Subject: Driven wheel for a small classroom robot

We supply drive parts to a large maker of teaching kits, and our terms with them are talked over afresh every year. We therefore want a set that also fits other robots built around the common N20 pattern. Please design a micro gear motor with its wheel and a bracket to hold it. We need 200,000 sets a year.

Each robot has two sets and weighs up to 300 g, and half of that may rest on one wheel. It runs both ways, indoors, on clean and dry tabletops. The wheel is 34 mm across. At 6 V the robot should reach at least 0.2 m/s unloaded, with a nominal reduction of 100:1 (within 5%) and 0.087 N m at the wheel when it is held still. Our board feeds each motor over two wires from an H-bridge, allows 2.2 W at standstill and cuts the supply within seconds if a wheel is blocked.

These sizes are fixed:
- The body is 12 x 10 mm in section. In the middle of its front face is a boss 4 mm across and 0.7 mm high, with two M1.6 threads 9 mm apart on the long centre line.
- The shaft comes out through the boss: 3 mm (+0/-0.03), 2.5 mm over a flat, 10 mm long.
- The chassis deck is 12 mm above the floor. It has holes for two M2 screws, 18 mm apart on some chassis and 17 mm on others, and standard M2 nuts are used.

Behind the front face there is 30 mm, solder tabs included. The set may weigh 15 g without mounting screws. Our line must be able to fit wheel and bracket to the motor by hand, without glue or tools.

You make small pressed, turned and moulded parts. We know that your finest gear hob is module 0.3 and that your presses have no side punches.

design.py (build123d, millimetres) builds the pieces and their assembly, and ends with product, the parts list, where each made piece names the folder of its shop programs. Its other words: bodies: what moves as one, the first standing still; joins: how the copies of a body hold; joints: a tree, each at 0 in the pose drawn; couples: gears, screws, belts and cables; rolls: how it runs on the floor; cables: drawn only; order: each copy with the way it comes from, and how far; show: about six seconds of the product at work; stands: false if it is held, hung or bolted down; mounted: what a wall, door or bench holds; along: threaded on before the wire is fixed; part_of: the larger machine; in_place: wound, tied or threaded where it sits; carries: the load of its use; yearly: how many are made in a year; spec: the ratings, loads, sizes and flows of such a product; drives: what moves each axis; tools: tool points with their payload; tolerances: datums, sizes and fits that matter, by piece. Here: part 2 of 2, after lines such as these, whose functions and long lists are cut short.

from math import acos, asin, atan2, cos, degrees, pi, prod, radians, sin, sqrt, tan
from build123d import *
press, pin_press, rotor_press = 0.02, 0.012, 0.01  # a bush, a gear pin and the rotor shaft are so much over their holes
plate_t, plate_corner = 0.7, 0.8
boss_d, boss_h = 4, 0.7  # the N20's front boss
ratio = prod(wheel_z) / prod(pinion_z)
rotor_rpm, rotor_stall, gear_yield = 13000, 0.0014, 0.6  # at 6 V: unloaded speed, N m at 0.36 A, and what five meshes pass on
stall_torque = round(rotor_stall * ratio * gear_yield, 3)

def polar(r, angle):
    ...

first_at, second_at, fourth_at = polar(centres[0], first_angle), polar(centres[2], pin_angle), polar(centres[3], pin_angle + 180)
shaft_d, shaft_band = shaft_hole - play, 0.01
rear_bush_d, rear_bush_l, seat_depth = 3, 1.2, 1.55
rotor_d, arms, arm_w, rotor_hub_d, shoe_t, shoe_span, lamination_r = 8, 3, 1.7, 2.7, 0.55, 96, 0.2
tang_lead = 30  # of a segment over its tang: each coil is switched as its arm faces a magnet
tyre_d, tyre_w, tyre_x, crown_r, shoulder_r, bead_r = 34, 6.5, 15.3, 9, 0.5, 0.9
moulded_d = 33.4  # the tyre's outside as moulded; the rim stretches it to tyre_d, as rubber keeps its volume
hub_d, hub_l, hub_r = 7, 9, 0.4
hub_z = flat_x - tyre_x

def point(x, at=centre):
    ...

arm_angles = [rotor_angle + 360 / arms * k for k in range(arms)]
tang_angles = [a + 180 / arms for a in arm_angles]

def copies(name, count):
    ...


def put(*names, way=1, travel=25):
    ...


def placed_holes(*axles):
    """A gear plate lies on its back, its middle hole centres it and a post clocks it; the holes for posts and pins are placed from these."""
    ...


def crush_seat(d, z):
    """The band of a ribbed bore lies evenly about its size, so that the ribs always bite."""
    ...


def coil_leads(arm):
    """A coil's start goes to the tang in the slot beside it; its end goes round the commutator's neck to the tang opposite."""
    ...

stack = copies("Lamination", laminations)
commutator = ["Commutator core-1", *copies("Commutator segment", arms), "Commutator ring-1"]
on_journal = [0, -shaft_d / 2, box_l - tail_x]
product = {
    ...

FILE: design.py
    "drives": [{"joint": "wheel", "by": ["Magnet-1", "Coil-1"], "rated": round(stall_torque / 4, 3), "peak": stall_torque, "speed": round(360 * rotor_rpm / 60 / ratio), "brake": False}],
    # Supply: one rail, 6 V from the host robot's H-bridge, soldered to the two terminals; 0.04 A unloaded, 0.36 A stalled.
    # Circuit: terminal, brush, segment, three 23 ohm coils in delta (17 ohm with the brushes), segment, brush, terminal.
    # The varistor bridges the three tangs. There is no brake, encoder, fuse or stop button: the host cuts or shorts the rail,
    # and ends a stall (2.2 W) within seconds. At the rated torque the motor takes 0.12 A, and the can sheds the heat.
    "cables": [lead for a in arm_angles for lead in coil_leads(a)],
    "order": [
        # The commutator is bought assembled; its parts are put together here one by one
        {"group": "commutator", "steps": [
            {"put": commutator[:1]},
            *[{"put": [c], "from": [0, *polar(1, a + tang_lead)], "travel": 5} for c, a in zip(copies("Commutator segment", arms), tang_angles)],
            put("Commutator ring-1", way=-1)]},
        # The blanking die pegs the sheets together, and the stack is pressed on in one stroke, flush with the knurl
        {"group": "core", "steps": [{"put": stack[:1]}, *[put(c, way=-1) for c in stack[1:]]]},
        {"group": "armature", "steps": [
            {"put": ["Rotor shaft-1"]}, put("@core"), put("Insulator-2", way=-1), put(*copies("Slot liner", arms)), put("Insulator-1"),
            put("@commutator", way=-1), put("Rotor collar-1"), *[{"put": [c], "in_place": "wound"} for c in copies("Coil", arms)],
            put("Varistor-1", way=-1), put("Thrust washer-1")]},
        *[{"group": f"brush arm {k}", "steps": [{"put": [f"Terminal-{k}"]}, {"put": [f"Brush-{k}"], "from": [0, way, 0], "travel": 5}]} for k, way in ((1, -1), (2, 1))],
        {"group": "brush cap", "steps": [{"put": ["End cap-1"]}, put("Rear rotor bush-1"), put("Cap washer-1"), put("@brush arm 1"), put("@brush arm 2")]},
        # The commutator, with a film of contact grease, goes between the brushes in plain view, before the can covers them
        {"group": "armature in cap", "steps": [{"put": ["@brush cap"]}, put("@armature")]},
        {"group": "rear frame", "steps": [{"put": ["Rear plate-1"]}, put(*copies("Post", 2)), put("First pin-1", "Second pin-1")]},
        {"group": "middle frame", "steps": [{"put": ["Middle plate-1"]}, put("Fourth pin-1")]},
        {"group": "front frame", "steps": [{"put": ["Front plate-1"]}, put("Output bush-1", way=-1)]},
        {"group": "output", "steps": [{"put": ["Output shaft-1"]}, put("Output gear-1", way=-1)]},
        {"group": "road wheel", "steps": [{"put": ["Wheel-1"]}, put("Tyre-1")]},
        # The can comes off its denting mandrel with ribs and dimples, which guide and stop the magnets; its tongues are crimped on the cap
        {"put": ["Can-1"]}, put("Front rotor bush-1", way=-1), put(*copies("Magnet", 2), way=-1), put("@armature in cap", way=-1),
        # The pinion is pressed on flush with the shaft's end; the motor screws get 0.03 N m, a quarter of what strips their collars
        put("Motor pinion-1"), put("@rear frame"), put(*copies("Motor screw", 2)),
        put("First cluster-1"), put("Second cluster-1"), put("@middle frame"), put("Third cluster-1"), put("Fourth cluster-1"), put("@output"),
        put("Pin spacer-1", *copies("Post sleeve", 2)), put("@front frame"), put(*copies("Post screw", 2)), put("@road wheel"),
        {"put": ["Bracket-1"], "from": [0, 0, 1], "travel": 25},
    ],
    "rolls": {"along": [0, -1, 0], "wheels": [["wheel", "Tyre-1"]], "driven_by": "wheel"},
    "show": [{"move": {"wheel": 360}, "seconds": 4, "steady": True}, {"move": {"wheel": 180}, "seconds": 2}],
    "tools": [{"on": "Wheel-1", "at": point(tyre_x), "payload_kg": 0.15}],
    "carries": [{"on": ["Tyre-1"], "newtons": 1.5, "way": [0, 0, 1]}],
    "stands": False,
    "mounted": ["Bracket-1"],
    "part_of": "small two-wheeled robot",
    # The N20's shaft is 3 +0/-0.03; it is drawn at the lower limit, so its band lies above that.
    "tolerances": {
        "Output shaft": {"datums": [on_journal], "features": [{"at": on_journal, "size": [0, shaft_band]}]},
        "Output bush": {"features": [{"at": [(boss_d + press) / 2, 0, plate_t / 2], "size": "js7"}]},
        "End cap": crush_seat(rear_bush_d, rear_bush_l / 2 - seat_depth),
        "Wheel": crush_seat(shaft_d, hub_z + hub_l / 2),
        "Rear plate": placed_holes(first_at, second_at),
        "Middle plate": placed_holes(first_at, fourth_at),
        "Front plate": placed_holes(second_at, fourth_at),
    },
    # Mass: gear motor 9.5 g, wheel with tyre 3.1 g, bracket 0.7 g.
    # The size is as drawn, with the tyre unstretched; on the rim it is 34 mm across.
    "spec": {"grams": 13.3, "size": [36.5, moulded_d, moulded_d], "volts": 6, "watts": 2.2,
             "mates": [["Front plate-1", "M1.6"], ["Bracket-1", "holes 18"]],
             "loads": [{"joint": "wheel", "newton_metres": stall_torque}]},
}
